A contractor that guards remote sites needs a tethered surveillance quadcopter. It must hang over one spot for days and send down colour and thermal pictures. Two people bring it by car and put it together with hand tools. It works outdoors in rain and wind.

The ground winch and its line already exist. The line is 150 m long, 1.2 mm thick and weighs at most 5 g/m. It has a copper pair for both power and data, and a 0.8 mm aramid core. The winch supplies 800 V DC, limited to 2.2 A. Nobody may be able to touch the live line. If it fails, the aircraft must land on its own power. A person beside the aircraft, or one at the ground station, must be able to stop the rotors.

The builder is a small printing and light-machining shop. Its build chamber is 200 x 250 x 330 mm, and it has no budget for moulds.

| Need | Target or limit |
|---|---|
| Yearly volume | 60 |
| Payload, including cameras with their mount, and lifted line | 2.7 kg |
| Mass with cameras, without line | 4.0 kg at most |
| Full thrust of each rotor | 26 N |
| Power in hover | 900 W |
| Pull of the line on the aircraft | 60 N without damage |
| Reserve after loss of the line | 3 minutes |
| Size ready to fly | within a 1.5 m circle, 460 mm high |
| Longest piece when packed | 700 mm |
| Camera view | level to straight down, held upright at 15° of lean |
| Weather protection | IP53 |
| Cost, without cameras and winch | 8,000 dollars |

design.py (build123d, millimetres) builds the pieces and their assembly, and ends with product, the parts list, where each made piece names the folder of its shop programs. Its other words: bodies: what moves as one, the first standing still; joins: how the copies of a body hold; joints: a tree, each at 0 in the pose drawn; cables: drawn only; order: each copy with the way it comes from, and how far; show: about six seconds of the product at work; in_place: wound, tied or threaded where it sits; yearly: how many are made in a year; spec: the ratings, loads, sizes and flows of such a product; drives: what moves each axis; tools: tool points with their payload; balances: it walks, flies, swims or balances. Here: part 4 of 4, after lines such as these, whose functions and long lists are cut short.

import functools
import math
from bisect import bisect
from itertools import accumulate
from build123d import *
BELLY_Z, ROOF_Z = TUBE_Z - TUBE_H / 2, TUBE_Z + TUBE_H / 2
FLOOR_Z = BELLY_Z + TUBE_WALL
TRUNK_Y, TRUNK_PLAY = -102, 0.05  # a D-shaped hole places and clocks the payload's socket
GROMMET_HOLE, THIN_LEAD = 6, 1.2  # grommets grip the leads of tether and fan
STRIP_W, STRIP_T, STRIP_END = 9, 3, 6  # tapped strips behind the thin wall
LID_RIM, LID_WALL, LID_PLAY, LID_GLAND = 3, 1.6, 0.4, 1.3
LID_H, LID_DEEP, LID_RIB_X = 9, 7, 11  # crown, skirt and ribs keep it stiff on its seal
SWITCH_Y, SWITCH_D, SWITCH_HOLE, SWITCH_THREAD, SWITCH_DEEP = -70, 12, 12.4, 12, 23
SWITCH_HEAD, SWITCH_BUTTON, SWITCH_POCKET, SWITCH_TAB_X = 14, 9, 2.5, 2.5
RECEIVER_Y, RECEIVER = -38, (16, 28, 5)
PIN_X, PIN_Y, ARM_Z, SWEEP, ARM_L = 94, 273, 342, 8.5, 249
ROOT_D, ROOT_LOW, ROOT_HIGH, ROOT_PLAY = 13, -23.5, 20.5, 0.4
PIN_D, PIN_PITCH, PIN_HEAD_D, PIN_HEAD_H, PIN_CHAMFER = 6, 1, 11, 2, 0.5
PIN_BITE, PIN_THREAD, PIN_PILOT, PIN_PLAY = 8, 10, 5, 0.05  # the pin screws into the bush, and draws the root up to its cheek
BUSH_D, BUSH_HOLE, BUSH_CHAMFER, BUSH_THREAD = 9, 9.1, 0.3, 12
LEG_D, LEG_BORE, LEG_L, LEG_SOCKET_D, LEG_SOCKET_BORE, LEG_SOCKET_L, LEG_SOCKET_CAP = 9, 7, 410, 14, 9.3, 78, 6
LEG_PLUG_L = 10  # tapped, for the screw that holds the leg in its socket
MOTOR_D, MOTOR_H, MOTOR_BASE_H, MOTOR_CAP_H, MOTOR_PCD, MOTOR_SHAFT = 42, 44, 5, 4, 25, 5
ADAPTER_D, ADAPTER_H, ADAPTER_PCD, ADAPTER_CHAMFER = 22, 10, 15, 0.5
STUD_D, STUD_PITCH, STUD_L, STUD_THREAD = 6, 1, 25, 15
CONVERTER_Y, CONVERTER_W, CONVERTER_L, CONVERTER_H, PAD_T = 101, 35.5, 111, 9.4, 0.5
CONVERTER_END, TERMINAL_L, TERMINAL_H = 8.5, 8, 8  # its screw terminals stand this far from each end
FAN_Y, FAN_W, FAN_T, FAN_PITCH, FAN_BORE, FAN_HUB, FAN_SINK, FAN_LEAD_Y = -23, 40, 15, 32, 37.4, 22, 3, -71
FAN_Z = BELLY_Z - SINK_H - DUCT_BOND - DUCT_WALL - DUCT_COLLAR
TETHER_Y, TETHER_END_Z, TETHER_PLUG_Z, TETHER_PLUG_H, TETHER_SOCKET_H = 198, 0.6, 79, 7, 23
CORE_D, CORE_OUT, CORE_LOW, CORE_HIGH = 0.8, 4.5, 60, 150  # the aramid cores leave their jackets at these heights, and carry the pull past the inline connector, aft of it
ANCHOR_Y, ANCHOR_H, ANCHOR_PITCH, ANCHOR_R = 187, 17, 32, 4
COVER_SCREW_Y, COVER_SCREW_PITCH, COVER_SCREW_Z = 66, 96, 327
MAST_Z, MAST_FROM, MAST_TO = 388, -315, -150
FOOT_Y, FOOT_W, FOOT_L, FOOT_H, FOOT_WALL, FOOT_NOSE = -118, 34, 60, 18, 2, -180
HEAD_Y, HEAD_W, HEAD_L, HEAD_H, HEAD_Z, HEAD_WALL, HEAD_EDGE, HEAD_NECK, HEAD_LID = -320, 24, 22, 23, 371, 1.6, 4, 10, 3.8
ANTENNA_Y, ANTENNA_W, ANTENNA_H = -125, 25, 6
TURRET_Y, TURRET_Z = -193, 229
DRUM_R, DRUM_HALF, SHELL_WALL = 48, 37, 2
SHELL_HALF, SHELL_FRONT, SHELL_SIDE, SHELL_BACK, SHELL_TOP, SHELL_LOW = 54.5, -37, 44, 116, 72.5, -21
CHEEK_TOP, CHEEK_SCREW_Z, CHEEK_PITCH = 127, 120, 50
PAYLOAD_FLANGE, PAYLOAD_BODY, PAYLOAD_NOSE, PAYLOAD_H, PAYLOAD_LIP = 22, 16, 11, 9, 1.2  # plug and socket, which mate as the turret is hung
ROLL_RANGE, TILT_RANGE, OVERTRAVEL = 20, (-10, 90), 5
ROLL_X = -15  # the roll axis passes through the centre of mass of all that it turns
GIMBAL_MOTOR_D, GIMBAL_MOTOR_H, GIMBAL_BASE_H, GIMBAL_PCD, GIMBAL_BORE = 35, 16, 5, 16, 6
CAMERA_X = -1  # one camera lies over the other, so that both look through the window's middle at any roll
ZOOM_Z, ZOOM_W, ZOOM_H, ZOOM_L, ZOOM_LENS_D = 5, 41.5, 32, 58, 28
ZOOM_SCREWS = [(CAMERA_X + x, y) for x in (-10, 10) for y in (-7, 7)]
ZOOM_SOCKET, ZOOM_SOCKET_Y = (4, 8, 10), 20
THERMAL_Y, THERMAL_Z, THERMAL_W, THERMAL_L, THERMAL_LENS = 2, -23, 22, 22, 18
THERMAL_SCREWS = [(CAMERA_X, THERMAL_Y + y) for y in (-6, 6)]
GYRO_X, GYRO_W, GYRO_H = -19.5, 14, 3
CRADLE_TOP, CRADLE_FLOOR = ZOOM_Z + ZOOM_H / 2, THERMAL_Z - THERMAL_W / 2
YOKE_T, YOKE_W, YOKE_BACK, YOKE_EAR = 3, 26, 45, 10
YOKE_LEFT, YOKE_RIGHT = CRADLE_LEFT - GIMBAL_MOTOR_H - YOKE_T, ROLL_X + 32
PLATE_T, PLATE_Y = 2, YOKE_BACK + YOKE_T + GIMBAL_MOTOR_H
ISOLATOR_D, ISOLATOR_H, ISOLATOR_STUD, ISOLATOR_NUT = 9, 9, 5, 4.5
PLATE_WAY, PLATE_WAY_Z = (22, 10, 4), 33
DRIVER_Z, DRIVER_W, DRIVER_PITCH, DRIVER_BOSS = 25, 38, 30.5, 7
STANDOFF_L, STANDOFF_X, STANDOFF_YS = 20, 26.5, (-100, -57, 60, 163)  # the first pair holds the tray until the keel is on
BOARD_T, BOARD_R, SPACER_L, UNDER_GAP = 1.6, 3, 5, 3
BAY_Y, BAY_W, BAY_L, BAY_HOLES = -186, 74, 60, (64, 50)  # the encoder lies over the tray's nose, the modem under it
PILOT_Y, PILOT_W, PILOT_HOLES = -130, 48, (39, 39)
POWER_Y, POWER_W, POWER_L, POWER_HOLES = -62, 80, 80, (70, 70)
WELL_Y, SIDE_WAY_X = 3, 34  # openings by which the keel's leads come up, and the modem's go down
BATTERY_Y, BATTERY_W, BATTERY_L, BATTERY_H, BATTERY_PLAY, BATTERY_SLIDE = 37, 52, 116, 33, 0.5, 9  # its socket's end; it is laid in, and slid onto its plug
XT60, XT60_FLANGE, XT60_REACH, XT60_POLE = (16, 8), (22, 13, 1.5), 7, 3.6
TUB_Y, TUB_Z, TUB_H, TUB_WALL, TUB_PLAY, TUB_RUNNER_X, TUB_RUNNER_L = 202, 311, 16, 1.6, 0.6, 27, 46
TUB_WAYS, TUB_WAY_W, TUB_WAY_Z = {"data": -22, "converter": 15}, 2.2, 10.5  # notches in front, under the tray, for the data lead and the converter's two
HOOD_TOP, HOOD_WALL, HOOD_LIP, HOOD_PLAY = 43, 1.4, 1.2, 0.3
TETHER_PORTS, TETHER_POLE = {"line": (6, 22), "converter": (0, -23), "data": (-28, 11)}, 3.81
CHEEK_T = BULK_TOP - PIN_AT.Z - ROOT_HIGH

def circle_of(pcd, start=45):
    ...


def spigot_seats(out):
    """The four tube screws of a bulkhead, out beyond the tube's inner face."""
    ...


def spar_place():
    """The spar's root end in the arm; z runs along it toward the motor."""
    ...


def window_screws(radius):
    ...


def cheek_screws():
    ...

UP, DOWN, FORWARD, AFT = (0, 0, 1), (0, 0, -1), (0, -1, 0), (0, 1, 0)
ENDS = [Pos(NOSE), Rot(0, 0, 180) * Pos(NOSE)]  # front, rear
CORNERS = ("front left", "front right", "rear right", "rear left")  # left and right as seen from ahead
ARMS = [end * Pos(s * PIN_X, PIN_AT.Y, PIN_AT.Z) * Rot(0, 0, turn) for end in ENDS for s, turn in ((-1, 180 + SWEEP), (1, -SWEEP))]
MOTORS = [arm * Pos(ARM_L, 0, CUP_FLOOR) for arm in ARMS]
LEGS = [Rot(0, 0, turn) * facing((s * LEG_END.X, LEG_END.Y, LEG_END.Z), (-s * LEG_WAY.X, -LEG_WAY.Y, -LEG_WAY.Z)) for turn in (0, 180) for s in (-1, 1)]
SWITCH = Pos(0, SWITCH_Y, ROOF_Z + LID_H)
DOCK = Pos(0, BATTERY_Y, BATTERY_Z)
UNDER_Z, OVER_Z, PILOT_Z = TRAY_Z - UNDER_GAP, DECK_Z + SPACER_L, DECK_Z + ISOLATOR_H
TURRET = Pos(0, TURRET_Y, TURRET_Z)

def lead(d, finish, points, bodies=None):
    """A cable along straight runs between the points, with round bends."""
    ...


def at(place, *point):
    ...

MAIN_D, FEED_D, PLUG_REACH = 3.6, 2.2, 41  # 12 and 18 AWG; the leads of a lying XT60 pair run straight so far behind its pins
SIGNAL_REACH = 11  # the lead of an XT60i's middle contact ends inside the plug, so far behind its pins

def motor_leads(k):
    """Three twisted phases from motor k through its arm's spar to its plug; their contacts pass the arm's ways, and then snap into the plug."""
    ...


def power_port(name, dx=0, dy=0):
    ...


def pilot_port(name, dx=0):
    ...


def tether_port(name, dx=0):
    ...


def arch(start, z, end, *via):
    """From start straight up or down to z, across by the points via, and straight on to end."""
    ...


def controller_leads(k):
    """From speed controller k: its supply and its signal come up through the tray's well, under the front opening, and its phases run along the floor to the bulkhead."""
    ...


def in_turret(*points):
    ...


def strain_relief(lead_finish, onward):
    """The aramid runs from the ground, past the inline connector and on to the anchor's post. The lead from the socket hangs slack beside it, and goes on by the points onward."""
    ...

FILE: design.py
def wiring():
    red, black, grey, blue, pale = "red plastic", "black plastic", "grey plastic", "blue plastic", "#e4dcc4 plastic"
    sleeve_z = 24
    terminal_z, line_z, low, under = BELLY_Z + PAD_T + CONVERTER_H + 5.5, TUB_Z + HOOD_TOP - 4, FLOOR_Z + 2, UNDER_Z - 4
    data, nose, payload_z, receiver_z = tether_port("data"), BAY_Y - BAY_L / 2, BELLY_Z + PAYLOAD_H, ROOF_Z + LID_H - LID_WALL - RECEIVER[2]
    encoder = lambda x, y: Vector(x, BAY_Y + y, OVER_Z + BOARD_T + 5)
    modem = lambda s: [(s * 20, BAY_Y + 38, under), (s * 20, BAY_Y + 27, under)]
    driver = SHELL_BACK - DRIVER_BOSS - BOARD_T - 4
    through_roll = lambda z: in_turret((-6, driver, DRIVER_Z - 15 + z), (-6, driver - 7, DRIVER_Z - 15 + z), (ROLL_X, PLATE_Y + 12, z), (ROLL_X, YOKE_BACK - 3.5, z))
    way_z, data_x, level = TUB_Z + TUB_WAY_Z, TUB_WAYS["data"], OVER_Z + BOARD_T + XT60[1] / 2

    def to_well(x, port):
        """Low under the power board's brake resistor, then over the speed controllers, and up through the well."""
        end = power_port(port)
        return [(x, POWER_Y + 6, low + 5), (x, POWER_Y + 16, under + 1.5), (x, POWER_Y + 28, under + 1.5), *arch(Vector(end.X, WELL_Y - 17, under + 1.5), PILOT_Z + 13, end)]

    fan = [(0, FAN_Y - FAN_W / 2, FAN_Z - 1.5), (0, FAN_LEAD_Y, FAN_Z - 1.5), (0, FAN_LEAD_Y, low + 5), *to_well(0, "fan")]
    beside_zoom, socket_low = CAMERA_X - ZOOM_W / 2 - ZOOM_SOCKET[0] / 2, -ZOOM_SOCKET[2] / 2

    def trunk(s):
        """From the turret's plug to the gimbal driver, by a loop that lets the gimbal be drawn out of the shell."""
        plug, level = TRUNK_Y - TURRET_Y, SHELL_TOP - 13
        return in_turret((1.5 * s, plug, SHELL_TOP - SHELL_WALL), (1.5 * s, plug, level), (1.5 * s, 10, level), (19 * s, 10, level), (19 * s, 60, level), (5 * s, plug, DRIVER_Z + 15), (5 * s, driver, DRIVER_Z + 15))

    def mast(port, s, end):
        """Up into the mast's foot, by a loop that lets the lid be lifted."""
        return arch(pilot_port(port), ROOF_Z - 11, end, (20 * s, SWITCH_Y - 12), (8 * s, SWITCH_Y - 12))

    def from_battery(x, behind=0):
        """From a contact of the dock's plug to the same contact on the power board, so far behind its pins."""
        pole, cell = at(DOCK, x, -XT60_REACH, 0), power_port("battery", x)
        return [pole, (pole.X, pole.Y - 7, pole.Z), (cell.X, cell.Y + PLUG_REACH, level), (cell.X, cell.Y + behind, level)]

    cables = [
        lead(THIN_LEAD, pale, [(0, TETHER_Y, TETHER_END_Z), (0, TETHER_Y, sleeve_z)]),
        lead(2, "#d08030 plastic", [(0, TETHER_Y, sleeve_z), (0, TETHER_Y, TETHER_PLUG_Z)]),
        *strain_relief(pale, arch(Vector(0, TETHER_Y, CORE_HIGH), line_z, tether_port("line"))[1:]),
        lead(1.5, grey, arch(data, TUB_Z + 24, Vector(data.X, TUB_Y - 3, way_z)) + [(data.X, TUB_Y - 11, way_z), (data_x, TUB_Y - 19, way_z), (data_x, TUB_Y - 48, way_z), (-33.5, TUB_Y - 68, low)]
             + [(-33.5, BAY_Y, low), *[(-23, nose - y, z) for y, z in ((-5, low), (8, low), (8, under), (-3, under))]]),
        lead(2, black, arch(power_port("pilot"), PILOT_Z + 11, pilot_port("power"))),
        lead(2, red, arch(power_port("encoder"), PILOT_Z + 13, encoder(-18, 24))),
        lead(2, red, arch(power_port("modem"), PILOT_Z + 13, Vector(-SIDE_WAY_X, PILOT_Y, under)) + modem(-1)),
        lead(2, blue, arch(encoder(18, 24), PILOT_Z + 12, Vector(SIDE_WAY_X, PILOT_Y, under)) + modem(1)),
        lead(1.5, grey, arch(pilot_port("link"), PILOT_Z + 12, encoder(-6, 24))),
        lead(2.2, red, [(-2, TRUNK_Y, payload_z), (-2, TRUNK_Y, under + 3), (-6, TRUNK_Y + 14, under + 3), (-6, TRUNK_Y + 26, low + 5), *to_well(-6, "turret")]),
        lead(2.2, blue, [(2, TRUNK_Y, payload_z), (2, TRUNK_Y, under + 3), (2, PILOT_Y, under + 3), (10, BAY_Y + 32, low + 3)] + arch(Vector(22, nose - 8, low + 3), PILOT_Z + 14, encoder(18, -24))),
        lead(THIN_LEAD, red, arch(power_port("stop", -2), PILOT_Z + 13, at(SWITCH, -SWITCH_TAB_X, 0, -SWITCH_DEEP))),  # the roof's switch lies ahead of the stop receiver's supply
        lead(THIN_LEAD, red, arch(Vector(SWITCH_TAB_X, RECEIVER_Y - 10, receiver_z), PILOT_Z + 16, at(SWITCH, SWITCH_TAB_X, 0, -SWITCH_DEEP))),
        *[lead(THIN_LEAD, colour, arch(power_port("stop", x), PILOT_Z + 13, Vector(x, RECEIVER_Y + 10, receiver_z))) for x, colour in ((0, black), (2, "yellow plastic"))],
        lead(2.2, red, trunk(-1)),
        lead(2.2, blue, trunk(1)),
        lead(1.5, grey, mast("antenna", 1, Vector(0, ANTENNA_Y, ROOF_Z + FOOT_H))),
        lead(1.5, grey, mast("compass", -1, Vector(-1, ANTENNA_Y - 7, MAST_Z - 2.3)) + [(0, MAST_TO, MAST_Z - 2.3), (0, MAST_FROM + 10, MAST_Z), (0, HEAD_Y - 5, MAST_Z), (0, HEAD_Y - 5, HEAD_Z + 2.5)]),
        lead(1.8, black, in_turret((6, driver, DRIVER_Z - 15), (6, driver - 10, DRIVER_Z - 15), (ROLL_X, driver - 20, PLATE_WAY_Z), (ROLL_X, PLATE_Y - 2.5, PLATE_WAY_Z), (ROLL_X, PLATE_Y - 2.5, GIMBAL_MOTOR_D / 2))),
        lead(1.5, blue, through_roll(1) + in_turret((YOKE_LEFT + 6.5, YOKE_BACK - 3.5, 1), (YOKE_LEFT + 5.5, GIMBAL_MOTOR_D / 2, 1)), ["frame"] * 3 + ["yoke"] * 3),
        lead(1.4, black, through_roll(-1) + in_turret((YOKE_LEFT + 8.5, YOKE_BACK - 3.5, -1), (YOKE_LEFT - 3.2, 19, 0), (YOKE_LEFT - 3.2, 0, 0), (beside_zoom, 0, 0), (beside_zoom, ZOOM_SOCKET_Y - ZOOM_SOCKET[1] / 2, 0)),
             ["frame"] * 3 + ["yoke"] * 4 + ["cradle"] * 2),
        lead(1.4, black, in_turret((beside_zoom, ZOOM_SOCKET_Y + 1, socket_low), (beside_zoom, ZOOM_SOCKET_Y + 1, THERMAL_Z), (CAMERA_X, ZOOM_SOCKET_Y + 1, THERMAL_Z), (CAMERA_X, THERMAL_Y + THERMAL_L / 2, THERMAL_Z)), ["cradle"] * 4),
        lead(THIN_LEAD, black, in_turret((beside_zoom, ZOOM_SOCKET_Y - 2, socket_low), (beside_zoom, ZOOM_SOCKET_Y - 2, -13), (beside_zoom, 4, THERMAL_Z), (beside_zoom, 4, CRADLE_FLOOR + GYRO_H - 1)), ["cradle"] * 4)]
    cables.append(lead(THIN_LEAD, "yellow plastic", from_battery(0, SIGNAL_REACH)))  # the thermistor, on the plugs' middle contact
    for s, colour in ((-1, black), (1, red)):
        feed, out = tether_port("converter", TETHER_POLE * s), power_port("converter", XT60_POLE * s)
        ends = CONVERTER_L / 2 - CONVERTER_END + TERMINAL_L / 2
        cables += [
            lead(THIN_LEAD / 2, colour, [Vector(p) + Vector(s * THIN_LEAD / 4, 0, 0) for p in fan]),
            lead(1.8, colour, arch(feed, line_z, Vector(s * TUB_WAYS["converter"], TUB_Y - 20, way_z))  # the loop lets the keel hang under the hatch while the line is clamped in
                 + [(s * TUB_WAYS["converter"], CONVERTER_Y, way_z), (feed.X, CONVERTER_Y, terminal_z), (feed.X, CONVERTER_Y + ends - TERMINAL_L, terminal_z)]),
            lead(MAIN_D, colour, [(out.X, CONVERTER_Y - ends, terminal_z), (out.X, WELL_Y + 17, terminal_z), (out.X, out.Y + PLUG_REACH, level), (out.X, out.Y, level)]),
            lead(MAIN_D, colour, from_battery(XT60_POLE * s))]
    for k in range(4):
        cables += controller_leads(k) + motor_leads(k)
    return cables


# ---------------------------------------------------------------- product

def some(name, *numbers):
    return [f"{name}-{n}" for n in numbers]


def each(name, count, group=0):
    """The copies of a piece that belong to one group of count."""
    return some(name, *range(group * count + 1, group * count + count + 1))


def put(copies, way=None, travel=20):
    return {"put": [copies] if isinstance(copies, str) else copies, **({"from": list(way), "travel": travel} if way is not None else {})}


def in_line(name, places, first=1, travel=12):
    """One step for each copy, which comes along its own axis."""
    return [put(f"{name}-{first + k}", place.z_axis.direction, travel) for k, place in enumerate(places)]


def from_both_sides(name, count, travel=15):
    return [put(each(name, count, k), (s, 0, 0), travel) for k, s in enumerate((-1, 1))]


def thread(d, pitch, start, end, male=False):
    return {"male": male, "d": d, "pitch": pitch, "from": list(start), "to": list(end)}


def tapped(d, pitch, places, z0, z1):
    return [thread(d, pitch, (x, y, z0), (x, y, z1)) for x, y in places]


def made(folder, material, finish, **more):
    return {"folder": folder, "material": material, "finish": finish, **more}


def bought(name, material, finish, grams, **more):
    return {"bought": name, "material": material, "finish": finish, "grams": grams, **more}


def rotor_body(k):
    propeller_name = ("Clockwise propeller", "Anticlockwise propeller")[k % 2]
    turning = ("Motor can", "Motor cap", "Motor shaft", "Propeller adapter", "Propeller washer", "Propeller nut")
    return [f"{name}-{k + 1}" for name in turning] + each("Adapter screw", 4, k) + each("Drive pin", 2, k) + [f"{propeller_name}-{k // 2 + 1}"]


def bulkhead_steps(e):
    """A bulkhead is fitted out, pushed into its end of the tube and screwed there."""
    way, inward, seats = (FORWARD, AFT)[e], (AFT, FORWARD)[e], [ENDS[e] * seat for seat in spigot_seats(0)]
    group = {"group": f"bulkhead {e + 1}", "steps": [
        put(f"Bulkhead-{e + 1}"), *in_line("Spigot insert", seats, 4 * e + 1), put(f"Latch plate-{e + 1}", inward, 40), put(each("Post screw", 2, e), inward),
        {"put": [f"Bulkhead seal-{e + 1}"], "in_place": "opened"},  # stretched over the spigot
        put(each("Phase socket", 2, e), way, 40), put(each("Elbow plug", 2, e), inward, 40)]}
    return [group, put(f"@bulkhead {e + 1}", way, 40), *in_line("Tube screw", seats, 4 * e + 1)]


def arm_steps(k):
    """An arm gets its spar, bush, motor and adapter, and is pushed between the bulkhead's flanges."""
    motor = [f"Motor {part}-{k + 1}" for part in ("base", "stator", "can", "cap", "shaft")] + each("Motor bearing", 2, k)
    adapter = {"group": f"adapter {k + 1}", "steps": [put(f"Propeller adapter-{k + 1}"), put(each("Drive pin", 2, k), UP, 45)]}
    arm = {"group": f"arm {k + 1}", "steps": [
        put(f"Arm-{k + 1}"), put(f"Arm spar-{k + 1}", (ARMS[k] * spar_place()).z_axis.direction, ARM_L + 10),
        put(f"Arm bush-{k + 1}", UP, 50), put(each("Motor sleeve", 4, k), DOWN), put(motor, UP, 35), put(each("Motor washer", 4, k), DOWN), put(each("Motor screw", 4, k), DOWN),
        put(f"@adapter {k + 1}", UP), put(each("Adapter screw", 4, k), UP, 45)]}
    return [adapter, arm, put(f"@arm {k + 1}", (FORWARD, AFT)[k // 2], 50)]


def leg_steps(k):
    """A leg gets its tip and its plug, is pushed into its socket, and is held there by one screw."""
    up = LEGS[k].z_axis.direction
    group = {"group": f"leg {k + 1}", "steps": [put(f"Leg-{k + 1}"), put(f"Leg tip-{k + 1}", -up), put(f"Leg plug-{k + 1}", up)]}
    return [group, put(f"@leg {k + 1}", -up, LEG_SOCKET_L + 5), put(f"Leg screw-{k + 1}", up, 25)]


def saddle_steps(n):
    """A saddle gets its insert, and is bonded in from the nearer end of the tube."""
    return [{"group": f"saddle {n}", "steps": [put(f"Lid saddle-{n}"), put(f"Saddle insert-{n}", UP)]}, put(f"@saddle {n}", FORWARD if n <= 2 else AFT, 200)]


def gimbal_motor(n):
    return [f"Gimbal motor {part}-{n}" for part in ("base", "stator", "bell")]


NYLON, ANODISED = "#2b2a29 plastic", "black anodised"
MOTOR = "brushless outrunner motor 3520, 200 KV, 12S, 20 A, shaft 5"
GIMBAL_MOTOR = "brushless gimbal motor 2804, 12 V, hollow shaft, with magnetic absolute encoder"
INLINE = "breakaway inline connector, two poles, 1000 V 3 A, finger-safe, parts at a pull of 25 N"  # it hangs slack beside the aramid, and parts only if that fails
FAN_UNIT = "axial fan 40 x 40 x 15, 12 V 2 W, 13000 rpm, 190 Pa, IP55"
STOP_SWITCH = "panel push button 12 mm, latching, flush, 2 A, sealed"
ISOLATOR = bought("silicone vibration isolator 9 x 9 M3, stud 5 mm and tapped hole", "silicone", "blue rubber", 1.3,
                  threads=[thread(3, 0.5, (0, 0, 0), (0, 0, -ISOLATOR_STUD), True), thread(3, 0.5, (0, 0, ISOLATOR_H), (0, 0, ISOLATOR_H - ISOLATOR_NUT))])
STANDOFF = bought("hexagon standoff M3 x 20, female-female, 5.5 across flats, brass", "brass", "brass", 3.52,
                  threads=[thread(3, 0.5, (0, 0, z), (0, 0, STANDOFF_L / 2)) for z in (0, STANDOFF_L)])
GROMMET = bought("rubber membrane grommet for a 6 mm hole, 1.5 mm panel, pierced to grip a 1.2 mm lead", "rubber", "black rubber", 0.3, flexible=True)
VENT = bought("self-adhesive membrane vent 16 for a 10 mm hole, water-repellent, IP54, 6 l/min at 10 mbar", "ePTFE", "black plastic", 0.1)
SEALING_WASHER = bought("bonded seal washer M3, 3.6 x 7.5 x 1", "NBR rubber on a stainless ring", "blackened steel", 0.2)
STANDARD = {  # machine screws without a lock nut carry a patch that locks and seals their thread
    "INSERT M3x4": ("Spigot insert", "Duct insert", "Shell insert", "Back insert", "Saddle insert", "Tub insert"),
    "TAPPING 2.2x4.5": ("Post screw",), "TAPPING 2.2x6.5": ("Crest screw", "Window screw"), "TAPPING 2.9x9.5": ("Tub screw",),
    "ISO7380 M3x5": ("Controller screw", "Belly screw"), "ISO7380 M3x6": ("Tube screw", "Cover screw", "Back screw", "Driver screw", "Plate screw"),
    "ISO7380 M3x8": ("Tray screw", "Roll stop screw", "Tilt stop screw"), "ISO7380 M3x10": ("Motor screw", "Turret screw", "Heat sink screw", "Dock screw", "Lid screw"),
    "ISO7380 M3x14": ("Deck bolt",), "ISO7380 M3x16": ("Fan screw",), "ISO7380 M3x20": ("Latch screw", "Leg screw", "Bay bolt"),
    "ISO4762 M3x14": ("Converter screw",), "ISO4762 M3x22": ("Anchor screw",), "ISO4762 M2.5x12": ("Adapter screw",), "ISO4762 M2x5": ("Zoom camera screw", "Thermal camera screw"),
    "ISO7380 M2.5x5": ("Roll motor screw", "Cradle screw"), "ISO7380 M2.5x6": ("Yoke screw", "Tilt motor screw"),
    "ISO4032 M3": ("Isolator nut",), "ISO10511 M3": ("Bay nut", "Deck nut"), "ISO7040 M6": ("Propeller nut",), "ISO2338 4x14": ("Anchor post",), "ISO2338 3x16": ("Drive pin",)}
BRIGHT = ("Latch screw", "Post screw", "Tube screw", "Crest screw", "Cover screw", "Belly screw", "Window screw", "Heat sink screw", "Motor screw", "Propeller nut")


def tapped_strip(folder, pitch):
    return made(folder, "aluminium 6061-T6", "aluminium", threads=tapped(3, 0.5, [(s * pitch / 2, 0) for s in (-1, 1)], 0, STRIP_T))


product = {
    "name": "PARC tethered quadcopter",
    "yearly": 60,
    "pieces": {
        "Fuselage tube": made("fuselage_tube", "phenolic laminate", "#38363a plastic"),
        "Turret nut strip": tapped_strip("turret_nut_strip", CHEEK_PITCH), "Keel nut strip": tapped_strip("turret_nut_strip", CHEEK_PITCH),
        "Anchor nut strip": tapped_strip("anchor_nut_strip", ANCHOR_PITCH), "Lid nut strip": tapped_strip("anchor_nut_strip", ANCHOR_PITCH),
        "Cover nut strip": tapped_strip("cover_nut_strip", COVER_SCREW_PITCH),
        "Lid saddle": made("lid_saddle", "PA12", NYLON),
        "Bulkhead": made("bulkhead", "PA12", "#201f1e plastic"),
        "Crest": made("crest", "PA12", NYLON),
        "Latch": made("latch", "aluminium 6061-T6", ANODISED),
        "Latch plate": made("latch_plate", "stainless steel 304", "stainless steel", threads=tapped(3, 0.5, [(0, 0)], 0, STRIP_T)),
        "Arm": made("arm", "PA12", NYLON),
        "Arm bush": made("arm_bush", "aluminium 7075-T6", "aluminium", threads=tapped(PIN_D, PIN_PITCH, [(0, 0)], ROOT_HIGH - ROOT_LOW, ROOT_HIGH - ROOT_LOW - BUSH_THREAD)),
        "Arm pin": made("arm_pin", "stainless steel 303", "blackened steel", threads=[thread(PIN_D, PIN_PITCH, (0, 0, -CHEEK_T - PIN_BITE), (0, 0, PIN_THREAD - CHEEK_T - PIN_BITE), True)]),
        "Leg plug": made("leg_plug", "aluminium 6061-T6", "aluminium", threads=tapped(3, 0.5, [(0, 0)], 0, -LEG_PLUG_L)),
        "Leg tip": made("leg_tip", "aluminium 6061-T6", "aluminium"),
        "Propeller adapter": made("propeller_adapter", "aluminium 6061-T6", "aluminium", threads=[thread(STUD_D, STUD_PITCH, (0, 0, ADAPTER_H + STUD_L), (0, 0, ADAPTER_H + STUD_L - STUD_THREAD), True)]),
        "Heat sink": made("heat_sink", "aluminium 6063-T6", ANODISED),
        "Duct": made("duct", "PA12", NYLON),
        "Tub": made("tub", "PA12", NYLON),
        "Tub cover": made("tub_cover", "PA12", NYLON),
        "Tether anchor": made("tether_anchor", "acetal (POM)", "black plastic"),
        "Belly cover": made("belly_cover", "PC", "#7d7873 plastic"),
        "Tray": made("tray", "phenolic laminate", "#9aa56a plastic"),
        "Battery dock": made("battery_dock", "PA12", NYLON),
        "Battery cushion": made("battery_cushion", "foam", "dark grey foam"),
        "Tether board": made("tether_board", "FR4", "green"),
        "Power board": made("power_board", "FR4", "green"),
        "Flight controller": made("flight_controller", "FR4", "green"),
        "Front lid": made("front_lid", "PA12", NYLON),
        "Battery lid": made("battery_lid", "PA12", NYLON),
        "Radome": made("radome", "PA12", "#b39a78 plastic"),
        "Compass head": made("compass_head", "PA12", NYLON),
        "Compass lid": made("compass_lid", "PA12", NYLON),
        "Turret shell": made("turret_shell", "PA12", "#343231 plastic"),
        "Turret back": made("turret_back", "PA12", "#343231 plastic"),
        "Window": made("window", "PP", "clear"),
        "Window film": made("window_film", "PP", "clear"),
        "Window gasket": made("window_gasket", "foam", "#6f6b67 rubber"),
        "Back gasket": made("back_gasket", "foam", "black rubber"),
        "Window bezel": made("window_bezel", "PC", "clear"),
        "Gimbal plate": made("gimbal_plate", "aluminium 5052-H32", ANODISED),
        "Yoke": made("yoke", "aluminium 5052-H32", ANODISED),
        "Cradle": made("cradle", "aluminium 5052-H32", ANODISED),
        "Lead bush": made("lead_bush", "PA12", NYLON),
        "Yoke bush": made("yoke_bush", "PA12", NYLON),

        "Leg": bought("pultruded carbon fibre tube 9 x 7, 410 long", "carbon fibre", "#1e1d1d plastic", 16),
        "Arm spar": bought("filament-wound carbon fibre torque tube 18 x 15, plies at 45 degrees, 196 long", "carbon fibre", "#1e1d1d plastic", 24),
        "Mast boom": bought("pultruded carbon fibre tube 9 x 7, 165 long", "carbon fibre", "#3c3a3a plastic", 6.5),
        "Motor base": bought(MOTOR, "aluminium 7075", ANODISED, 21, threads=tapped(3, 0.5, circle_of(MOTOR_PCD), 0, MOTOR_BASE_H)),
        "Motor stator": bought(MOTOR, "copper on silicon steel", "copper", 96),
        "Motor bearing": bought(MOTOR, "bearing steel", "steel", 2),
        "Motor can": bought(MOTOR, "steel with neodymium magnets", "#2e1316 paint", 66),
        "Motor cap": bought(MOTOR, "aluminium 7075", ANODISED, 13, threads=tapped(2.5, 0.45, circle_of(ADAPTER_PCD), MOTOR_H, MOTOR_H - MOTOR_CAP_H - 1)),
        "Motor shaft": bought(MOTOR, "hardened steel", "steel", 8),
        "Clockwise propeller": bought("carbon propeller 17 x 5.8 in, clockwise, bore 6, two 3 mm holes 12 apart", "carbon fibre", "#4a4744 plastic", 30),
        "Anticlockwise propeller": bought("carbon propeller 17 x 5.8 in, anticlockwise, bore 6, two 3 mm holes 12 apart", "carbon fibre", "#4a4744 plastic", 30),
        "Speed controller": bought("brushless speed controller 8S to 14S, 60 V 25 A, returns 2.5 A at most in braking, sensorless, on an insulated heat spreader", "FR4 on aluminium", "#1d3557 plastic", 22),
        "Phase socket": bought("panel coupler, three poles, 30 A, keyed", "PA6", "white plastic", 3),
        "Phase plug": bought("cable plug, three poles, 30 A, keyed, with snap-in crimp contacts", "PA6", "white plastic", 3),
        "Elbow plug": bought("elbow cable plug, three poles, 30 A, keyed", "PA6", "white plastic", 3),
        "Cable tie": bought("cable tie 2.5 x 100, nylon", "PA6", "white plastic", 0.3, flexible=True),
        "Converter": bought("DC bus converter brick, fixed 16:1, 500 to 800 V in, 31 to 50 V 35 A out, 97.5% efficient, reinforced insulation, with overheat cut-out", "aluminium", "aluminium", 145),
        "Fan frame": bought(FAN_UNIT, "PBT", "black plastic", 18), "Fan rotor": bought(FAN_UNIT, "PBT", "black plastic", 10),
        "Stop switch": bought(STOP_SWITCH, "stainless steel 304", "stainless steel", 5, threads=[thread(SWITCH_D, 0.75, (0, 0, 0), (0, 0, -SWITCH_THREAD), True)]),
        "Stop button": bought(STOP_SWITCH, "stainless steel 304", "red anodised", 0.8),
        "Switch nut": bought("nut M12 x 0.75 of a panel push button", "nickel brass", "nickel", 1.1, threads=tapped(SWITCH_D, 0.75, [(0, 0)], 0, 3)),
        "Stop receiver": bought("coded radio stop receiver module with a latching contact, 20 to 60 V 0.3 W", "FR4", "#1f6b3a plastic", 5),
        "Payload socket": bought("blind-mate panel socket, 12 poles, 5 A, keyed, IP67, with leads, D-shaped body 16", "PA6", "black plastic", 5),
        "Payload plug": bought("blind-mate panel plug, 12 poles, 5 A, keyed, floating 0.5, with face seal, IP67, with leads, D-shaped body 16", "PA6", "black plastic", 4),
        "Thermal pad": bought("thermal pad 111 x 35.5 x 0.5, 3 W/mK", "silicone", "pink rubber", 5),
        "Battery": bought("lithium polymer battery 10S 37 V 1.6 Ah 35C, in a hard case with three-pole XT60i socket, protection, balancer and thermistor", "lithium polymer", "#2a4f8f plastic", 410),
        "Battery plug": bought("XT60i panel plug, 60 A, with a third contact for the thermistor", "PA6", "yellow plastic", 5),
        "Line modem": bought("power-line Ethernet modem module 100 Mbit/s, with isolating transformer, 12 V 3 W", "FR4", "#1f6b3a plastic", 32),
        "Video encoder": bought("two-channel H.264 video encoder module with network switch, 12 V 4 W", "FR4", "#1f6b3a plastic", 30),
        "Gimbal driver": bought("two-axis gimbal driver module with gyro input, 12 V, 1.5 A for each motor", "FR4", "#1f6b3a plastic", 9),
        "Gyro": bought("three-axis gyro and accelerometer module for gimbals, 3.3 V", "FR4", "#1f6b3a plastic", 1),
        "Compass": bought("three-axis compass module, I2C, 3.3 V", "FR4", "#1f6b3a plastic", 1),
        "Satellite antenna": bought("GPS receiver module with 25 mm patch antenna, 3.3 V", "ceramic", "#b39a78 plastic", 14),
        "Tether socket": bought(INLINE, "PA6", "black plastic", 2),
        "Tether plug": bought(INLINE, "PA6", "black plastic", 1),
        "Bulkhead seal": bought("endless EPDM sponge cord, 3 thick and 290 round", "foam", "black rubber", 1),
        "Hatch seal": bought("endless EPDM sponge cord, 2 thick and 571 round", "foam", "black rubber", 0.8),
        "Lid seal": bought("endless EPDM sponge cord, 2 thick and 411 round", "foam", "black rubber", 0.6),
        "Front lid seal": bought("endless EPDM sponge cord, 2 thick and 483 round", "foam", "black rubber", 0.7),
        "Fuselage vent": VENT, "Turret vent": VENT,
        "Sink washer": SEALING_WASHER, "Lid washer": SEALING_WASHER,
        "Tether grommet": GROMMET, "Fan grommet": GROMMET,
        "Motor sleeve": bought("aluminium round spacer M3 x 5, plain, outside 6", "aluminium", "aluminium", 0.27),
        "Motor washer": bought("large washer ISO7093 M3, 9 x 0.8, stainless", "stainless steel 304", "stainless steel", 0.35),
        "Propeller washer": bought("large washer ISO7093 M6, 18 x 1.6, stainless", "stainless steel 304", "stainless steel", 2.8),
        "Gimbal motor base": bought(GIMBAL_MOTOR, "aluminium", ANODISED, 13, threads=tapped(2.5, 0.45, circle_of(GIMBAL_PCD, 0), 0, 4.2)),
        "Gimbal motor stator": bought(GIMBAL_MOTOR, "copper on silicon steel", "copper", 14),
        "Gimbal motor bell": bought(GIMBAL_MOTOR, "aluminium and steel", "grey anodised", 18, threads=tapped(2.5, 0.45, circle_of(GIMBAL_PCD, 0), GIMBAL_MOTOR_H, GIMBAL_MOTOR_H - 4)),
        "Zoom camera": bought("colour block camera 720p, 10x optical zoom, 12 V 3 W", "aluminium and glass", "#55524f paint", 80, threads=tapped(2, 0.4, ZOOM_SCREWS, CRADLE_TOP, CRADLE_TOP - 4)),
        "Thermal camera": bought("thermal camera core 640 x 480 with germanium lens, 1.2 W", "aluminium and germanium", "#55524f paint", 32, threads=tapped(2, 0.4, THERMAL_SCREWS, CRADLE_FLOOR, CRADLE_FLOOR + 4)),
        "Controller isolator": ISOLATOR, "Gimbal isolator": ISOLATOR, "Tray standoff": STANDOFF, "Roll stop": STANDOFF, "Tilt stop": STANDOFF,
        "Bay spacer": bought("round spacer M3 x 3, bore 3.2, outside 6, nylon", "pa6", "natural white nylon", 0.069),
        "Deck spacer": bought("round spacer M3 x 5, bore 3.2, outside 6, nylon", "pa6", "natural white nylon", 0.115),
        **{name: {"bought": size, **({"finish": "stainless steel"} if name in BRIGHT else {})} for size, names in STANDARD.items() for name in names},
    },

    "bodies": {
        "frame": ["Fuselage tube-1"],
        **{f"{corner} propeller": rotor_body(k) for k, corner in enumerate(CORNERS)},
        "yoke": ["Yoke-1", "Gimbal motor bell-1", "Gimbal motor base-2", "Gimbal motor stator-2", "Tilt stop-1", "Tilt stop screw-1", *each("Yoke bush", 2), *each("Yoke screw", 4), *each("Tilt motor screw", 4)],
        "cradle": ["Cradle-1", "Gimbal motor bell-2", "Zoom camera-1", "Thermal camera-1",
                   "Gyro-1", "Lead bush-2", *each("Cradle screw", 4), *each("Zoom camera screw", 4), *each("Thermal camera screw", 2)],
    },
    "joins": [
        *[[copy, "Fuselage tube-1", "glue"] for copy in [*each("Turret nut strip", 2), *each("Cover nut strip", 2), *each("Keel nut strip", 2), *each("Lid nut strip", 4), *each("Lid saddle", 4), "Anchor nut strip-1", "Payload socket-1"]],
        ["Fuselage vent-1", "Fuselage tube-1", "glue"], ["Turret vent-1", "Turret back-1", "glue"],  # they come with a ring of adhesive
        *[[f"Saddle insert-{n}", f"Lid saddle-{n}", "press"] for n in (1, 2, 3, 4)],  # knurled, and melted in
        *[[copy, "Tub-1", "press"] for copy in each("Tub insert", 2)],  # knurled, and melted in
        *[[copy, f"Bulkhead-{e + 1}", "press"] for e in (0, 1) for copy in each("Spigot insert", 4, e)],  # knurled, and melted in
        *[[copy, "Duct-1", "press"] for copy in each("Duct insert", 4)],  # knurled, and melted in
        *[[copy, "Turret shell-1", "press"] for copy in each("Shell insert", 4)],  # knurled, and melted in
        *[[copy, "Turret back-1", "press"] for copy in each("Back insert", 8)],  # knurled, and melted in
        *[[copy, f"Bulkhead-{e + 1}", "glue"] for e in (0, 1) for copy in each("Phase socket", 2, e) + each("Latch plate", 1, e)],
        *[[f"{plug}-{n}", f"Phase socket-{n}", "press"] for n in (1, 2, 3, 4) for plug in ("Phase plug", "Elbow plug")],  # held by their sprung contacts, and pulled by hand
        *[[f"{a}-{n}", f"{b}-{n}", "glue"] for n in (1, 2, 3, 4) for a, b in (("Arm spar", "Arm"), ("Arm bush", "Arm"), ("Leg tip", "Leg"), ("Leg plug", "Leg"))],
        *[[copy, f"Arm-{k + 1}", "glue"] for k in range(4) for copy in each("Motor sleeve", 4, k)],
        *[[copy, f"Propeller adapter-{k + 1}", "glue"] for k in range(4) for copy in each("Drive pin", 2, k)],
        *[[copy, "Heat sink-1", "glue"] for copy in each("Speed controller", 4)],  # by heat-conducting adhesive
        ["Cable tie-1", "Phase plug-2", "tie"],
        ["Duct-1", "Heat sink-1", "glue"],  # by elastic, neutral-curing (alkoxy) silicone, on the tips of the fins only
        ["Battery plug-1", "Battery dock-1", "glue"], ["Battery cushion-1", "Battery lid-1", "glue"],
        *[[copy, "Front lid-1", "glue"] for copy in ("Mast boom-1", "Satellite antenna-1", "Radome-1", "Stop receiver-1")],
        ["Compass head-1", "Mast boom-1", "glue"], ["Compass lid-1", "Compass head-1", "glue"], ["Compass-1", "Compass lid-1", "glue"],
        ["Payload plug-1", "Turret shell-1", "glue"],
        ["Window gasket-1", "Turret shell-1", "glue"], ["Back gasket-1", "Turret back-1", "glue"],  # the foam is self-adhesive
        ["Window film-1", "Window-1", "weld"],  # heat-sealed by the film's sealing face, in a lap all round the opening; the bezel then clamps the seam
        ["Gyro-1", "Cradle-1", "glue"],
        *[[bush, sheet, "glue"] for bush, sheet in zip(each("Lead bush", 2) + each("Yoke bush", 2), ("Gimbal plate-1", "Cradle-1", "Yoke-1", "Yoke-1"))],
    ],
    "joints": [
        *[{"name": f"{corner} rotor", "type": "hinge", "on": "frame", "moves": f"{corner} propeller", "at": list(motor.position), "axis": list(UP)} for corner, motor in zip(CORNERS, MOTORS)],
        {"name": "camera roll", "type": "hinge", "on": "frame", "moves": "yoke", "at": list(at(TURRET, ROLL_X, 0, 0)), "axis": list(AFT), "range": [-ROLL_RANGE, ROLL_RANGE]},
        {"name": "camera tilt", "type": "hinge", "on": "yoke", "moves": "cradle", "at": list(TURRET.position), "axis": [1, 0, 0], "range": list(TILT_RANGE)},
    ],
    "drives": [  # all direct; the rotors' motors give 0.048 N m an ampere, the gimbal's 0.06
        *[{"joint": f"{corner} rotor", "by": [f"Motor base-{k + 1}", f"Motor shaft-{k + 1}"], "rated": 0.45, "peak": 0.85, "speed": 36000} for k, corner in enumerate(CORNERS)],
        *[{"joint": joint, "by": [f"Gimbal motor base-{n}", f"Gimbal motor bell-{n}"], "rated": 0.035, "peak": 0.07, "speed": 120} for n, joint in ((1, "camera roll"), (2, "camera tilt"))],
    ],
    "tools": [{"on": "Fuselage tube-1", "at": [0, TURRET_Y + sum(cheek_screws()) / 2, BELLY_Z], "payload_kg": 2.7}],  # on the four turret screws and the payload socket; the turret is a part of it
    "balances": True,
    # Rails
    #   Line, 800 V at the ground and limited there to 2.2 A; 720 V and 1.3 A here in hover: tether, inline connector, tether board (fuse, chokes), converter.
    #     It floats, and has reinforced insulation to the data pair and to all metal that can be touched; the tether has no earth, and the ground station watches the insulation.
    #     The tether board and its plugs are shut in the tub, whose cover comes off only on the bench; its two double-insulated leads run under the tray to the converter's shrouded terminals.
    #   Bus, a sixteenth of the line: 50 V idle, 44 V and 20 A in hover. Converter (35 A) and battery (37 V, 56 A) feed it through an ideal diode each, and share its peak of 47 A.
    #     The diodes conduct at once, so the battery takes over without a break. Then come the main switch, and a 20 A fuse for each speed controller (12 A each of their 25).
    #     In braking the controllers (60 V) return 10 A at most; from 54 V on, the power board's brake resistor takes 12.5 A.
    #   Battery: two leads and the thermistor's, from the dock's plug to the power board. It is charged from the converter at 0.25 A to 41 V while the thermistor reads 0 to 40 C.
    #     A spent one is changed through the rear lid; a suppressor ahead of the main switch clamps the ringing as it is plugged in.
    #   Payload, 12 V 5 A: turret (2.7 A at the gimbal's peak).   Link, 12 V 5 A: modem, encoder and fan (0.75 A).   5 V 0.6 A: flight controller, which makes 3.3 V. Each has its own fuse.
    # Tether's pull
    #   From the tether's aramid core by a hitch into the aircraft's, and so to the anchor's post; the inline connector and the copper take none of it. The hitch is made before the plug goes in.
    # Stop
    #   The main switch is on only while a wired loop is closed, through the roof's latching switch and the stop receiver's contact; no processor has a part in it.
    #   The roof's switch also cuts the receiver's supply, and the battery's diode controller and divider go off with the 5 V: under 0.1 mA is left on the battery.
    #   The ground station's stop button opens the line and sends the receiver its code, which cuts the battery off the drives too. A line that merely fails leaves the loop closed.
    # Drives and sensors
    #   Each rotor: its speed controller, three phases to the bulkhead's socket, then the twisted lead through the arm; pulses from the flight controller.
    #   Roll motor and encoder: gimbal driver, black lead through the gimbal plate. Tilt motor and encoder: gimbal driver, blue lead through the roll motor's shaft.
    #   Cameras and gyro: black lead through both hollow shafts to the gimbal driver, then the payload plug and the blue lead to the video encoder, which also carries the gimbal's commands.
    #   Compass and satellite receiver: flight controller, under the front lid. Fan: power board, through its grommet, whose hole passes its plug.
    #   Commands and video: encoder, modem, data pair, tether board's capacitors, tether. The tether's bare end passes anchor and grommet, and is clamped in a screw plug.
    # The tray slides into the empty tube, and is screwed down before any lead lies there. Then the leads of payload, tub and keel are drawn in round its standoffs: the keel hangs under the hatch,
    # its phases go along the floor to the tube's ends, and its supplies and signals straight up through well and front opening, under which all their sockets lie.
    # Leads of several cores are drawn as one cable, and the plugs on the boards are left out
    "cables": wiring(),
    "order": [
        put("Fuselage tube-1"),
        put(each("Cover nut strip", 2) + each("Keel nut strip", 2) + ["Anchor nut strip-1"] + some("Lid nut strip", 3, 4), AFT, 290),
        put(each("Turret nut strip", 2) + some("Lid nut strip", 1, 2) + ["Fuselage vent-1"], FORWARD, 290),
        *[step for n in (1, 2, 3, 4) for step in saddle_steps(n)],
        {"group": "tray", "steps": [
            put("Tray-1"), put(each("Tray standoff", 8), DOWN), put(each("Tray screw", 4), UP), put("Battery dock-1", UP), put(each("Dock screw", 4), UP, 45), put("Battery plug-1", AFT),
            put(each("Deck spacer", 8), UP), put(["Video encoder-1", "Power board-1"], UP), put(each("Bay bolt", 4) + each("Deck bolt", 4), UP, 25), put(each("Deck nut", 4), DOWN),
            put(each("Bay spacer", 4), DOWN), put("Line modem-1", DOWN), put(each("Bay nut", 4), DOWN),
            put(each("Controller isolator", 4), UP), put(each("Isolator nut", 4), DOWN), put("Flight controller-1", UP), put(each("Controller screw", 4), UP)]},
        {"put": ["@tray"], "path": [[0, 0, STRIP_T + 1], [0, -430, 0]]}, put(some("Belly screw", 1, 2), DOWN),
        put(["Payload socket-1", "Fan grommet-1", "Tether grommet-1"], DOWN),
        {"group": "tub", "steps": [put("Tub-1"), put(each("Tub insert", 2), DOWN), put("Tether board-1", UP), put("Tub cover-1", UP), put(each("Tub screw", 4), UP, 45)]},
        put("@tub", AFT, 90), put(some("Belly screw", 3, 4), DOWN),
        {"group": "anchor", "steps": [put("Tether anchor-1"), put("Anchor post-1", UP)]},
        put("@anchor", DOWN), put(each("Anchor screw", 2), DOWN, 30),
        {"group": "keel", "steps": [
            put("Heat sink-1"), put("Hatch seal-1", UP), put("Thermal pad-1", UP), put("Converter-1", UP), put(each("Converter screw", 4), UP), put(each("Speed controller", 4), UP),
            put("Duct-1", DOWN), put(each("Duct insert", 4), DOWN), put(["Fan frame-1", "Fan rotor-1"], DOWN), put(each("Fan screw", 4), DOWN)]},
        put("@keel", DOWN, 30), put(each("Sink washer", 10), DOWN, 30), put(each("Heat sink screw", 10), DOWN, 30),
        *bulkhead_steps(0), *bulkhead_steps(1),
        *[step for e, way in enumerate((FORWARD, AFT)) for step in (
            put(f"Crest-{e + 1}", UP), put(each("Crest screw", 4, e), way),
            *arm_steps(2 * e), *arm_steps(2 * e + 1),
            put(each("Arm pin", 2, e), UP, 70), put(f"Latch-{e + 1}", way), put(f"Latch screw-{e + 1}", way, 25), put(each("Phase plug", 2, e), way))],
        {"put": ["Cable tie-1"], "in_place": "tied"},
        *[step for k in range(4) for step in leg_steps(k)],
        {"group": "battery lid", "steps": [put("Battery lid-1"), put("Battery cushion-1", DOWN, 30), put("Lid seal-1", DOWN, 30)]},
        {"group": "compass", "steps": [put("Compass lid-1"), put("Compass-1", UP)]},
        {"group": "front lid", "steps": [
            put("Front lid-1"), put(["Front lid seal-1", "Stop receiver-1"], DOWN), put(["Stop switch-1", "Stop button-1"], UP, 30), put("Switch nut-1", DOWN, 25),
            put("Satellite antenna-1", UP), put("Radome-1", UP), put("Mast boom-1", FORWARD, 40), put("Compass head-1", FORWARD, 30), put("@compass", DOWN, 10)]},
        {"put": ["Battery-1"], "path": [[0, BATTERY_SLIDE, 0], [0, 0, 50]]},
        put("@front lid", UP, 30), put("@battery lid", UP, 30), put(each("Lid washer", 12), UP), put(each("Lid screw", 12), UP),
        {"group": "cameras", "steps": [
            put("Cradle-1"), put("Lead bush-2", (1, 0, 0), 50), put(gimbal_motor(2), (-1, 0, 0)), put(each("Cradle screw", 4), (1, 0, 0), 50), put("Gyro-1", FORWARD),
            put("Zoom camera-1", (1, 0, 0), 45), put(each("Zoom camera screw", 4), UP), put("Thermal camera-1", (1, 0, 0), 30), put(each("Thermal camera screw", 2), DOWN)]},
        {"group": "roll drive", "steps": [put("Gimbal plate-1"), put("Lead bush-1", AFT), put(gimbal_motor(1), FORWARD), put(each("Roll motor screw", 4), AFT), put(each("Roll stop", 2), FORWARD), put(each("Roll stop screw", 2), AFT)]},
        {"group": "gimbal", "steps": [
            put("Turret back-1"), put(each("Back insert", 8), FORWARD), put(["Back gasket-1", "Turret vent-1"], FORWARD, 50), put("Gimbal driver-1", FORWARD, 50), put(each("Driver screw", 4), FORWARD, 50), put(each("Gimbal isolator", 4), FORWARD),
            put("@roll drive", FORWARD), put(each("Plate screw", 4), FORWARD), put("Yoke-1", FORWARD), put("Yoke bush-1", FORWARD), put("Yoke bush-2", (-1, 0, 0)), put(each("Yoke screw", 4), FORWARD, 60),
            put("Tilt stop-1", (1, 0, 0)), put("Tilt stop screw-1", (-1, 0, 0)), put("@cameras", (1, 0, 0), 70), put(each("Tilt motor screw", 4), (-1, 0, 0))]},
        {"group": "window", "steps": [put("Window-1"), put("Window film-1", (0, -1, -1), 40)]},
        {"group": "turret", "steps": [
            put("Turret shell-1"), put(each("Shell insert", 4), AFT), put("Payload plug-1", UP), {"put": ["@gimbal"], "path": [[0, 5, 0], [4, 0, 0], [0, 15, 6], [0, 80, 15], [0, 60, 0]]}, put(each("Back screw", 4), AFT),
            put("Window gasket-1", (0, -1, -1), 40), put("@window", (0, -1, -1), 40), put("Window bezel-1", (0, -1, -1), 40), *in_line("Window screw", window_screws(DRUM_R))]},
        put("@turret", DOWN, 70), *from_both_sides("Turret screw", 2),
        put("Belly cover-1", DOWN, 70), *from_both_sides("Cover screw", 2),
        put(each("Clockwise propeller", 2) + each("Anticlockwise propeller", 2), UP, 30), put(each("Propeller washer", 4), UP), put(each("Propeller nut", 4), UP),
        put(["Tether socket-1", "Tether plug-1"], DOWN),
    ],
    "show": [
        {"move": {**{f"{corner} rotor": (-1, 1)[k % 2] * 360 * turns for k, corner in enumerate(CORNERS)}, "camera tilt": tilt, "camera roll": roll}, "seconds": seconds, "steady": True}
        for turns, tilt, roll, seconds in ((2, 30, 0, 1), (6, TILT_RANGE[1], 0, 1.2), (10, 55, ROLL_RANGE, 1.2), (15, 45, -ROLL_RANGE, 1.5), (19, 0, 0, 1.2))],
    "spec": {
        "grams": 4000,
        "size": [None, None, 410], "volts": 800, "watts": 900, "ip": 53,
        "loads": [*[{"on": f"Motor base-{n}", "newtons": 26, "way": list(UP)} for n in (1, 2, 3, 4)], {"on": "Tether anchor-1", "newtons": 60, "way": list(DOWN)}],
    },
}
